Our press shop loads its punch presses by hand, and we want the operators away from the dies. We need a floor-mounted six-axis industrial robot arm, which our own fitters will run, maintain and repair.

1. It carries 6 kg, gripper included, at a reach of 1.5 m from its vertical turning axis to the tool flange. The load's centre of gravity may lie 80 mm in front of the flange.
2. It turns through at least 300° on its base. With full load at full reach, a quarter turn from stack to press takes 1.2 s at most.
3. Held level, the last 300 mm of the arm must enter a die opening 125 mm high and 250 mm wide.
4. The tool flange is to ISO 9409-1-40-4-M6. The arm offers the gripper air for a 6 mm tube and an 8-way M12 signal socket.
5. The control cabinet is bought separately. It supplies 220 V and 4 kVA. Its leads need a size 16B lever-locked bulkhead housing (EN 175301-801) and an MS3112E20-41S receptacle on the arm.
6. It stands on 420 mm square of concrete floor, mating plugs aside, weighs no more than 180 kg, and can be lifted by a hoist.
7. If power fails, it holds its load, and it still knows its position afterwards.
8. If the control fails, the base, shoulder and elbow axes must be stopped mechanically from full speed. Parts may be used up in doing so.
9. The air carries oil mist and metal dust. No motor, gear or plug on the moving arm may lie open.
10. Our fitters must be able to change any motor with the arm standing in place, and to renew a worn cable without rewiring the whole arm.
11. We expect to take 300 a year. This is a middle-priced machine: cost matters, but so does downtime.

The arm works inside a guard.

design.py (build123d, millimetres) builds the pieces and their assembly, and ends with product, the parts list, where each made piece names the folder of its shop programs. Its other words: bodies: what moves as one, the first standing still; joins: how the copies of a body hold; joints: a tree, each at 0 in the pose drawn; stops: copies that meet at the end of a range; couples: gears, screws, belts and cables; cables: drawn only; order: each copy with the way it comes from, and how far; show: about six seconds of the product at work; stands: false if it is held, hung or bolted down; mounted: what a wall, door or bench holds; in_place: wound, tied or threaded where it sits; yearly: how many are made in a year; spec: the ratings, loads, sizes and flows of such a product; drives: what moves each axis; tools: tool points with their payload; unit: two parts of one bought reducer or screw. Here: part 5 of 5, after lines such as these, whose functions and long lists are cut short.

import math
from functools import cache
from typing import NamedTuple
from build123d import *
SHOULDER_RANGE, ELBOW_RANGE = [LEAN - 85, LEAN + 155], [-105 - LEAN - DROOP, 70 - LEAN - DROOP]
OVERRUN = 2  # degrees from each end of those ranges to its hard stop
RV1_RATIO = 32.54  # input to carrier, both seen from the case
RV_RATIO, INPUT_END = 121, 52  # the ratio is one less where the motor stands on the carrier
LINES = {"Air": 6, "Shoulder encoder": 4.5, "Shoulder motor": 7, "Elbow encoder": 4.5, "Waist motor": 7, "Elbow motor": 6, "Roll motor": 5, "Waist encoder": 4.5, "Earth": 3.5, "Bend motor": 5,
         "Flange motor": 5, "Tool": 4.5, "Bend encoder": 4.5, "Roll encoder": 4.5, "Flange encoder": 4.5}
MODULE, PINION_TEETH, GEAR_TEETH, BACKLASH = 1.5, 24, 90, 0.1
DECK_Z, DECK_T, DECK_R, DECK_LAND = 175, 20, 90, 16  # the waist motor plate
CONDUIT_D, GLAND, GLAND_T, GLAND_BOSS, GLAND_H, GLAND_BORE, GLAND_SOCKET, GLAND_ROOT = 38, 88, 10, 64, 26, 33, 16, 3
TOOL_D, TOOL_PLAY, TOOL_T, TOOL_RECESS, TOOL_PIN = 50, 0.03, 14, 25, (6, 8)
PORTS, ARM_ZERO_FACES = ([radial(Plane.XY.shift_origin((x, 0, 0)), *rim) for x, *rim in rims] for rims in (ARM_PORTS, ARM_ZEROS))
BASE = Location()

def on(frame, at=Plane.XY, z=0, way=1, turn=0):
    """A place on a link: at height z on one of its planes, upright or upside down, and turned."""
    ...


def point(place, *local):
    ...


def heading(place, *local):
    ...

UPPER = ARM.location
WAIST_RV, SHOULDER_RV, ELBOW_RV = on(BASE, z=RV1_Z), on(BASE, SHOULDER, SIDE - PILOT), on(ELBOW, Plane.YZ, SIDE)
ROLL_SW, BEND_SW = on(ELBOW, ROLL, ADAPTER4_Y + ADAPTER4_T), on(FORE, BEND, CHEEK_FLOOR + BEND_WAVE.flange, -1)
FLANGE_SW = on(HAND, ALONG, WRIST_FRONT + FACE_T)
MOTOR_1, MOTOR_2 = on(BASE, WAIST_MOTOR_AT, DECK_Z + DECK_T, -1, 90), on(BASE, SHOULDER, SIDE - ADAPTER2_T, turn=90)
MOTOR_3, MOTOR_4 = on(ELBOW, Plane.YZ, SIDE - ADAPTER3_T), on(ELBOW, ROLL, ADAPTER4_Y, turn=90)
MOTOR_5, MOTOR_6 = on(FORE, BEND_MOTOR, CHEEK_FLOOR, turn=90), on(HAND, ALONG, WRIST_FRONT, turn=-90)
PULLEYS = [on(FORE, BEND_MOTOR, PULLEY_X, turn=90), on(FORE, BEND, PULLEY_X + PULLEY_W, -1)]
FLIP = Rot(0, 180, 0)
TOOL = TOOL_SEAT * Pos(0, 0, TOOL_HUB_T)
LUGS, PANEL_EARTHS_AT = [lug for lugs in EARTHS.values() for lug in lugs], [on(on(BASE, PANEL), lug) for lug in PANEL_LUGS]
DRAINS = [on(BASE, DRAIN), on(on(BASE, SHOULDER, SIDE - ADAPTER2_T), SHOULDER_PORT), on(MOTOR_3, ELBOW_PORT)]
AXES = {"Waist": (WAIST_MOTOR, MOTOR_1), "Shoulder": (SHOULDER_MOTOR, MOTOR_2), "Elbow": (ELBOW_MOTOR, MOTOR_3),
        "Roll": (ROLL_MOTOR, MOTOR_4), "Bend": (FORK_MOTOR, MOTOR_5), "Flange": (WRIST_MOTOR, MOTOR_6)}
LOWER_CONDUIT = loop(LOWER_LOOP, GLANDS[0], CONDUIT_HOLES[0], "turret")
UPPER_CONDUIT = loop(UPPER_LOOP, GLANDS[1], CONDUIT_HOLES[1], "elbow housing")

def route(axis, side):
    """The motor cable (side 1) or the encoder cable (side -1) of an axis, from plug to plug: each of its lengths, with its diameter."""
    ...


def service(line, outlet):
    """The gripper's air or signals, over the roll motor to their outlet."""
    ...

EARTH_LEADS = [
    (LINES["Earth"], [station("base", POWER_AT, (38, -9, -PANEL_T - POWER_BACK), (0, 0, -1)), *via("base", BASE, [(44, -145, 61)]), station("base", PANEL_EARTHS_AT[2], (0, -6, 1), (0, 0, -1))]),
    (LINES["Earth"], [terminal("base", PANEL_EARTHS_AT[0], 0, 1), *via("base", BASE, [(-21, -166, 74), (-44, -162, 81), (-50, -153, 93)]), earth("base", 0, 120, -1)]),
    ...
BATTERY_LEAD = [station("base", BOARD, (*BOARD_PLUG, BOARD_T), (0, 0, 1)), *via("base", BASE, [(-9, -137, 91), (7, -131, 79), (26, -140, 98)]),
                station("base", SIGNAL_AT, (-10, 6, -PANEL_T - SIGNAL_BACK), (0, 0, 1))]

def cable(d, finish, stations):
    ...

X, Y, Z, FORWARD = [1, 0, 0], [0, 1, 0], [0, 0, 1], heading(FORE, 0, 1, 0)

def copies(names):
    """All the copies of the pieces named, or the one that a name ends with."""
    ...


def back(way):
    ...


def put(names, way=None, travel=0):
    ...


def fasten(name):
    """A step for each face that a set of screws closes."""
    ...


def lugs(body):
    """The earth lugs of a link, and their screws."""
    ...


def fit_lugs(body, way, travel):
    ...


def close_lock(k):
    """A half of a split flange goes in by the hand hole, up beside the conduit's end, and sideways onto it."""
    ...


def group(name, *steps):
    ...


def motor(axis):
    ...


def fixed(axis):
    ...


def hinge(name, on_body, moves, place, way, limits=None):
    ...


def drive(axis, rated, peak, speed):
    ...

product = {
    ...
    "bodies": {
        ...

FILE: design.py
        "wrist": copies(f"Wrist body, Bend reducer output, Wrist screw, Pivot bearing outer ring, Pivot bush, Pivot bush screw, Bush cap, Bush cap screw, {lugs('wrist')}, "
                        f"Face plate, Face plate dowel, Face plate diamond pin, Face plate screw, {fixed('Flange')}, Flange reducer case, Flange case screw"),
        "flange rotor": copies("Flange rotor, Flange wave generator, Flange end screw"),
        "tool flange": copies("Tool flange, Tool hub, Tool dowel, Flange reducer output, Tool hub screw, Tool flange screw"),
    },
    "joins": [
        # The skirt halves are stitch welded (TIG) to their feet from inside, and the tray to the panel
        ["Right skirt-1", "Skirt foot-1", "weld"], ["Left skirt-1", "Skirt foot-2", "weld"], ["Harness tray-1", "Connector panel-1", "weld"],
        ["Shoulder warning-1", "Shoulder cover-1", "glue"], ["Elbow warning-1", "Elbow cover-1", "glue"],
        ["Cover seal-1", "Turret cover-1", "glue"], ["Panel gasket-1", "Pedestal-1", "glue"], ["Lid gasket-1", "Battery lid-1", "glue"],
        *([copy, seat + "-1", "snap"] for names, seat in [("Conduit bush", "Upper arm"), ("Window edging", "Roll shaft")] for copy in copies(names)),
        *([copy, copies(saddles)[k // 2], "clamp"] for plugs, saddles in [("Flange plug", "Plug clamp"), ("Break plug", "Break clamp")] for k, copy in enumerate(copies(plugs))),
        # Dowels (m6 in H7) and lip seals bring their own oversize, and the standoffs clinch; they are drawn as they sit
        # One ring of each bearing is pressed; the other slides in its seat, so that each joint comes apart without a pull through the balls
        *([copy, seat + "-1", "press"] for names, seat in [
            ("Pedestal dowel, Pedestal diamond pin", "Floor plate"), ("Standoff", "Battery lid"), ("Stop pin", "Stop block"), ("Stop sleeve", "Stop pin"), ("Waist plate dowel, Waist plate diamond pin", "Turret"),
            ("Tube bush-1, Tube bush-2", "Cable tube"), ("Conduit grip", "Elbow housing"), ("Roll dowel-1", "Roll shaft"), ("Roll dowel-2", "Forearm flange"), ("Tool dowel", "Tool hub"),
            ("Arm dowel, Arm diamond pin, Buffer pin", "Upper arm"), ("Face plate dowel, Face plate diamond pin", "Wrist body"), ("Tube seal", "Waist motor plate"), ("Input seal-1", "Shoulder adapter"), ("Input seal-2", "Elbow adapter"),
            ("Gear bearing inner ring", "Centre gear"), ("Roll bearing inner ring", "Roll shaft"), ("Pivot bearing outer ring", "Wrist body")] for copy in copies(names)),
        *([buffer, pin, "press"] for buffer, pin in zip(copies("Shoulder buffer, Elbow buffer"), copies("Buffer pin"))),
        # The faces under the pedestal and the waist motor plate, and under the motors and strain-wave reducers that open into grease, have liquid gasket, which isn't drawn
    ],
    # The ranges are the controller's, measured from the pose drawn; waist, shoulder and elbow have hard stops behind their limits. The arm works inside a guard.
    # The zero holes line up with the upper arm upright, the forearm square to it, and the waist and the wrist as drawn
    "joints": [
        hinge("waist", "base", "turret", WAIST_RV * Pos(0, 0, 20), Z, [-170, 170]),
        hinge("shoulder", "turret", "upper arm", SHOULDER_RV * Pos(0, 0, 20), back(X), SHOULDER_RANGE),
        hinge("elbow", "upper arm", "elbow housing", ELBOW_RV, back(X), ELBOW_RANGE),
        hinge("roll", "elbow housing", "forearm", ROLL_SW, FORWARD, [-210, 210]),
        hinge("bend", "forearm", "wrist", BEND_SW, back(X), [-130, 130]),
        hinge("flange", "wrist", "tool flange", FLANGE_SW, FORWARD, [-2700, 2700]),
        hinge("centre gear", "turret", "centre gear", on(BASE, z=DECK_Z - 5), Z),
        hinge("waist rotor", "turret", "waist rotor", MOTOR_1 * FLIP, Z),
        hinge("shoulder rotor", "turret", "shoulder rotor", MOTOR_2 * FLIP, back(X)),
        hinge("elbow rotor", "elbow housing", "elbow rotor", MOTOR_3 * FLIP, back(X)),
        hinge("roll rotor", "elbow housing", "roll rotor", MOTOR_4 * FLIP, FORWARD),
        hinge("bend input", "forearm", "bend input", BEND_SW * Pos(0, 0, -10), back(X)),
        hinge("bend rotor", "forearm", "bend rotor", MOTOR_5 * FLIP, back(X)),
        hinge("flange rotor", "wrist", "flange rotor", MOTOR_6 * FLIP, FORWARD),
    ],
    "stops": [
        {"joint": "shoulder", "at": SHOULDER_RANGE[0] - OVERRUN, "between": copies("Shoulder buffer-2, Shoulder dog")},
        {"joint": "shoulder", "at": SHOULDER_RANGE[1] + OVERRUN, "between": copies("Shoulder buffer-1, Shoulder dog")},
        {"joint": "elbow", "at": ELBOW_RANGE[0] - OVERRUN, "between": copies("Elbow stop ring, Elbow buffer-1")},
        {"joint": "elbow", "at": ELBOW_RANGE[1] + OVERRUN, "between": copies("Elbow stop ring, Elbow buffer-2")},
    ],
    "couples": [
        {"follows": "centre gear", "drive": "waist", "ratio": -RV1_RATIO, "between": copies("Waist reducer input, Waist reducer carrier"), "unit": True},
        {"follows": "waist rotor", "drive": "centre gear", "ratio": -GEAR_TEETH / PINION_TEETH, "between": copies("Pinion, Centre gear")},
        {"follows": "shoulder rotor", "drive": "shoulder", "ratio": 1 - RV_RATIO, "between": copies("Shoulder reducer input, Shoulder reducer case"), "unit": True},
        {"follows": "elbow rotor", "drive": "elbow", "ratio": -RV_RATIO, "between": copies("Elbow reducer input, Elbow reducer carrier"), "unit": True},
        {"follows": "roll rotor", "drive": "roll", "ratio": -50, "between": copies("Roll wave generator, Roll reducer output"), "unit": True},
        {"follows": "bend input", "drive": "bend", "ratio": -80, "between": copies("Bend wave generator, Bend reducer output"), "unit": True},
        {"follows": "bend rotor", "drive": "bend input", "between": copies("Pulley-1, Pulley-2"), "belt": "Belt-1"},
        {"follows": "flange rotor", "drive": "flange", "ratio": -50, "between": copies("Flange wave generator, Flange reducer output"), "unit": True},
    ],
    # Motor torque x ratio x efficiency (0.8 cycloidal, 0.7 strain wave), or the reducer's rating where that is less.
    # At full speed the motors of the main axes turn 2,850 to 3,450 rpm of the 4,500 they may, those of the wrist 3,750 to 5,000 of 6,000
    "drives": [drive("Waist", 450, 1200, 140), drive("Shoulder", 410, 1000, 160), drive("Elbow", 230, 600, 170), drive("Roll", 33, 73, 450), drive("Bend", 17, 43, 375), drive("Flange", 11, 33, 550)],
    "tools": [{"on": "Tool flange-1", "at": point(TOOL, 0, 0, TOOL_T), "payload_kg": 6}],
    # Supply, all from the control cabinet (220 V, 4 kVA), whose two-channel stop circuit drops the drivers' contactor and the brake rail:
    #   motor rail: six drivers, 220 V three-phase, through the power socket; one shielded cable of FEP cores a motor (U, V, W, earth, two brake cores)
    #     waist 8 A (25 peak) and shoulder 11 A (33 peak) on 1.5 mm2 and the 40 A contacts; elbow 4 A (13 peak) on 0.75 mm2 and two 10 A contacts a phase;
    #     roll 2.5 A (7.5 peak), bend and flange 1 A (3 peak) on 0.5 mm2 and one 10 A contact a phase. Earth cores and shields end on the socket's frame
    #   brake rail: 24 V 3.5 A, one output of each driver and a common return, in the motor's cable; the brakes close without it
    #   encoder rail: 5 V 1 A and a serial line from each driver, which also reports the motor's heat, through the signal socket; one shielded cable an encoder
    #   turn count: 3.6 V lithium cell on the battery board, fused at 100 mA, 0.3 mA drawn, by its lead to the signal socket and on in the encoder cables
    #   gripper: 24 V 1.5 A, three inputs and three outputs, from the signal socket to the tool socket; air at 6 bar from the power socket to the air outlet
    #   earth: 2.5 mm2 from the power socket to the panel, and from there to pedestal, turret, upper arm and elbow housing; 1.5 mm2 on to forearm and wrist, 0.05 ohm in all.
    #     Each lead has its own terminal and screw at both ends, on bare metal
    # The cabinet has the mains breaker, and each driver limits its motor's current and heat. The motors lose their heat through the castings.
    # All lines are torsion cable for robots, with fine strands, served shields and PUR jackets, rated 450 degrees each way over 0.5 m; the wrist leads are of the same make, 0.25 mm2.
    # The harness comes in three tested parts: from the panel to the break plugs at the elbow, from there to the left cheek, and the wrist leads.
    # Saddles, grips and clamps anchor it on both sides of every joint. Each cable ends in a keyed plug; those on the motors, no wider than their sockets, aren't drawn
    "cables": [
        *(cable(d, finish, way) for side, finish in ((1, "#d87010 rubber"), (-1, "#207040 rubber")) for axis in AXES for d, way in route(axis, side)),
        *(cable(d, "#a8b820 rubber", way) for d, way in EARTH_LEADS),
        cable(LINES["Air"], "#3070c0 plastic", service("Air", "Air outlet")), cable(LINES["Tool"], "grey rubber", service("Tool", "Tool socket")),
        cable(3, "red rubber", BATTERY_LEAD),
        # The conduits are corrugated, and run on into their flanges; the loops are drawn smooth and from mouth to mouth
        cable(CONDUIT_D, "black plastic", LOWER_CONDUIT), cable(CONDUIT_D, "black plastic", UPPER_CONDUIT),
    ],
    "order": [
        # Each diamond pin is pressed in with a keyed drift, which sets its lands across the line to its dowel or spigot
        put("Floor plate"), put("Pedestal dowel, Pedestal diamond pin", Z, 20), put("Pedestal", Z, 30), *fasten("Pedestal screw"), put("Drain plug-1", heading(DRAINS[0], 0, 0, 1), 20),
        group("stop", put("Stop block"), put("Stop pin", Z, 50), put("Stop sleeve", Z, 20)), put("@stop", Z, 30), *fasten("Stop screw"),
        group("right skirt", put("Skirt foot-1"), put("Right skirt", Z, 10)), put("@right skirt", X, 200),
        group("left skirt", put("Skirt foot-2"), put("Left skirt", Z, 10)), put("@left skirt", back(X), 200), *fasten("Skirt screw"), *fasten("Tab screw"), put("Floor anchor", Z, 130),
        group("waist reducer", put("Waist reducer case, Waist reducer carrier, Waist reducer input"), put("Waist O-ring", Z, 20),
              put("Tube O-ring, Pedestal inner O-ring, Pedestal outer O-ring", back(Z), 10), put("Cable tube", back(Z), 150), *fasten("Tube screw"), put("Tube bush-1", back(Z), 30), put("Tube bush-2", Z, 30)),
        group("turret", put("Turret"), put("Eye plug", Z, 20), put("@waist reducer", back(Z), 110), *fasten("Waist case screw")),
        put("@turret", Z, 100), *fasten("Waist carrier screw"), put("Waist plate dowel, Waist plate diamond pin", Z, 330),
        put("Centre gear", Z, 340), *fasten("Gear screw"), put("Gear bearing inner ring, Gear bearing outer ring", Z, 320),
        group("waist plate", put("Waist motor plate"), put("Tube seal", back(Z), 25), put("Grease plug", Z, 15)),
        put("@waist plate", Z, 340), *fasten("Waist plate screw"), put("Harness post", Z, 300), *fasten("Post screw"),
        group("waist motor", put(motor("Waist")), put("Pinion", back(Z), 50), put("Pinion washer", back(Z), 10), *fasten("Waist end screw")),
        put("@waist motor", Z, 340), *fasten("Waist motor screw"),
        group("shoulder reducer", put("Shoulder reducer carrier, Shoulder reducer case, Shoulder reducer input"), put("Shoulder carrier O-ring", back(X), 30), put("Shoulder case O-ring", X, 20)),
        group("shoulder drive", put("Shoulder adapter"), put("Drain plug-2", heading(DRAINS[1], 0, 0, 1), 15), put("Input seal-1", back(X), 20), put("Shoulder dog", X, 15), *fasten("Shoulder dog screw"),
              put("@shoulder reducer", X, 45), *fasten("Shoulder carrier screw"), put(motor("Shoulder"), back(X), 65), *fasten("Shoulder motor screw"), *fasten("Shoulder end screw")),
        put("@shoulder drive", X, 260), *fasten("Shoulder adapter screw"),
        put("Conduit flange-1", X, 30), *fasten("Lower flange screw"), put("Conduit set screw-1", back(Y), 20),
        group("upper arm", put("Upper arm"), put("Arm dowel, Arm diamond pin", back(X), 70), put("Key plug", X, 20), put("Conduit bush", X, 20), put("Conduit end", X, 35), *map(close_lock, range(4)), *fasten("Conduit lock screw"),
              put("Buffer pin", back(X), 60), put("Shoulder buffer, Elbow buffer", back(X), 50), *(put(copy, heading(on(UPPER, port), 0, 0, 1), 15) for copy, port in zip(copies("Arm grease plug"), PORTS))),
        put("@upper arm", X, 70), put("Shoulder washer", X, 20), *fasten("Shoulder screw"),
        group("elbow reducer", put("Elbow reducer case, Elbow reducer carrier, Elbow reducer input"), put("Elbow case O-ring", back(X), 20), put("Elbow carrier O-ring", X, 15)),
        group("elbow drive", put("Elbow adapter"), put("Drain plug-3", heading(DRAINS[2], 0, 0, 1), 15), put("Input seal-2", back(X), 20), put("@elbow reducer", X, 25),
              put(motor("Elbow"), back(X), 45), *fasten("Elbow motor screw"), *fasten("Elbow end screw")),
        group("roll drive", put("Roll adapter"), put("Roll reducer case, Roll reducer output, Roll wave generator", FORWARD, 20), *fasten("Roll case screw"),
              put(motor("Roll"), back(FORWARD), 40), *fasten("Roll motor screw"), *fasten("Roll end screw"), put("Roll hub", FORWARD, 15), *fasten("Roll hub screw")),
        group("roll shaft", put("Roll shaft"), put("Roll bearing inner ring, Roll bearing outer ring, Roll dowel-1", FORWARD, 20), put("Window edging", X, 30)),
        group("elbow", put("Elbow housing"), put("@elbow drive", X, 190), put("Elbow stop ring", X, 45), *fasten("Elbow case screw"), *fasten("Elbow dog screw"),
              put("@roll drive", FORWARD, 180), *fasten("Roll adapter screw"), put("@roll shaft", FORWARD, 20), *fasten("Roll shaft screw"), put("Air outlet, Tool socket", back(X), 20)),
        put("@elbow", back(X), 70), put("Elbow washer", X, 20), *fasten("Elbow screw"),
        # The main harness is wired to the panel and clamped to its tray on the bench. Its plugs, 21 across at most, go through tunnel, tube, conduits and arm one by one, the widest first
        group("panel", put("Connector panel"), put("Harness tray", Y, 20), put("Power socket, Signal socket", back(Y), 30), *fasten("Power socket screw"), *fasten("Socket screw"),
              {"put": copies("Earth lug")[len(LUGS):], "from": Y, "travel": 15}, *fasten("Panel earth screw"), put("Waist clamp-1", Z, 40), fasten("Waist clamp screw")[0]),
        *fit_lugs("base", back(Y), 50), put("Panel gasket", back(Y), 10), put("@panel", back(Y), 100), *fasten("Panel screw"),
        group("battery", put("Battery lid"), put("Standoff", back(Y), 15), put("Lid gasket", Y, 15), put("Battery board", Y, 15), *fasten("Board screw")), put("@battery", back(Y), 40), *fasten("Battery lid screw"),
        put("Waist clamp-2", X, 60), fasten("Waist clamp screw")[1], put("Cable clamp", back(X), 45), *fasten("Clamp screw"),
        *fit_lugs("turret", Z, 30), *fit_lugs("upper arm", back(X), 45), *fit_lugs("elbow housing", back(FORWARD), 45),
        put("Conduit grip", X, 35), put("Conduit flange-2", X, 30), *fasten("Upper flange screw"), put("Conduit set screw-2", back(FORWARD), 20),
        # The forearm's harness goes in by the notch, rear plugs first, and is plugged on at the bar. It is gripped in the notch, coiled round the open shaft and led in at its window
        put("Plug bar", back(X), 20), *fasten("Plug bar screw"), *(put(copy, back(X), 30) for copy in copies("Break plug")), put("Break clamp", back(X), 40), *fasten("Break clamp screw"),
        put("Notch grip", FORWARD, 45), put("Roll nose", FORWARD, 100), *fasten("Nose screw"),
        group("forearm flange", put("Forearm flange"), put("Roll dowel-2", FORWARD, 15), put("Shaft grip", back(FORWARD), 20)), put("@forearm flange", FORWARD, 20), *fasten("Forearm flange screw"),
        group("wrist body", put("Wrist body"), put("Pivot bearing inner ring, Pivot bearing outer ring", back(X), 15), *fit_lugs("wrist", FORWARD, 110)),
        group("flange drive", put("Face plate"), put(motor("Flange"), back(FORWARD), 35), *fasten("Flange motor screw"), put("Flange reducer case, Flange reducer output, Flange wave generator", FORWARD, 25),
              *fasten("Flange end screw"), *fasten("Flange case screw"), put("Tool hub", FORWARD, 15), *fasten("Tool hub screw"), put("Tool dowel", FORWARD, 15),
              put("Tool flange", FORWARD, 15), *fasten("Tool flange screw")),
        group("bend drive", put("Bend motor plate"), put(motor("Bend"), back(X), 35), *fasten("Bend motor screw"), put("Pulley-1", X, 20), put("Pulley set screw-1", heading(PULLEYS[0], 1, 0, 0), 20)),
        group("bend reducer", put("Bend reducer case, Bend reducer output, Bend wave generator"), put("Pulley-2", X, 20), put("Pulley set screw-2", heading(PULLEYS[1], 1, 0, 0), 20)),
        group("forearm", put("Forearm"), put("@wrist body", FORWARD, 110), put("@bend reducer", X, 40), *fasten("Bend case screw"), *fasten("Wrist screw"),
              put("Wrist pivot", back(X), 45), *fasten("Pivot screw"),
              put("Face plate dowel, Face plate diamond pin", FORWARD, 15), put("@flange drive", FORWARD, 110), *fasten("Face plate screw"), put("@bend drive", X, 120), *fasten("Bend plate screw"),
              # The endless belt is looped over both pulleys, and tensioned by sliding the motor's plate before that is screwed tight
              {**put("Belt"), "in_place": "wound"}),
        put("@forearm", FORWARD, 30), *fasten("Forearm screw"),
        put("Flange plug-1", back(X), 30), put("Flange plug-2", back(X), 30), put("Plug clamp", back(X), 30), *fasten("Plug clamp screw"), *fit_lugs("forearm", back(X), 30),
        # The wrist leads are plugged onto their motor through the open pivot. The bush slides in over them, and they are laid in the cassette and clamped
        put("Lead cassette", back(X), 25), put("Pivot bush", back(X), 45), *fasten("Pivot bush screw"), put("Lead strap", back(X), 10), *fasten("Strap screw"),
        put("Bush cap", back(X), 10), *fasten("Bush cap screw"),
        # The reducers are greased and the axes are zeroed by their holes; then the covers close
        put("Channel cover", back(X), 15), *fasten("Channel screw"),
        put("Side cover-1", X, 25), put("Side cover-2", back(X), 25), *fasten("Side cover screw"),
        group("turret cover", put("Turret cover"), put("Cover seal", Y, 20)), put("@turret cover", Z, 150),
        *fasten("Turret cover screw"), put("Shoulder cover", back(X), 30), *fasten("Shoulder cover screw"), put("Shoulder warning", back(X), 10),
        put("Elbow cover", back(X), 40), *fasten("Elbow cover screw"), put("Elbow warning", back(X), 10), put("Rear cap", back(FORWARD), 40), *fasten("Cap screw"),
    ],
    "show": [
        {"move": {"shoulder": 55, "elbow": -15, "bend": 35}, "seconds": 1.3},
        {"move": {"shoulder": 20, "elbow": -25, "bend": 70, "flange": 90}, "seconds": 0.9},
        {"move": {"waist": 90, "roll": 90, "bend": 20}, "seconds": 1.2},
        {"move": {"shoulder": 60, "elbow": -70, "roll": 0, "bend": 85, "flange": -90}, "seconds": 1.1},
        {"move": {"waist": -85, "shoulder": 10, "elbow": -10, "roll": -120, "bend": -50}, "seconds": 1.6},
        {"move": {"waist": 0, "shoulder": 0, "elbow": 0, "roll": 0, "bend": 0, "flange": 0}, "seconds": 1.1},
    ],
    "stands": False,
    "mounted": copies("Floor plate, Floor anchor"),
    "spec": {"grams": 150000, "volts": 220, "watts": 4000, "mates": [["Tool flange-1", "PCD 40"]]},
}
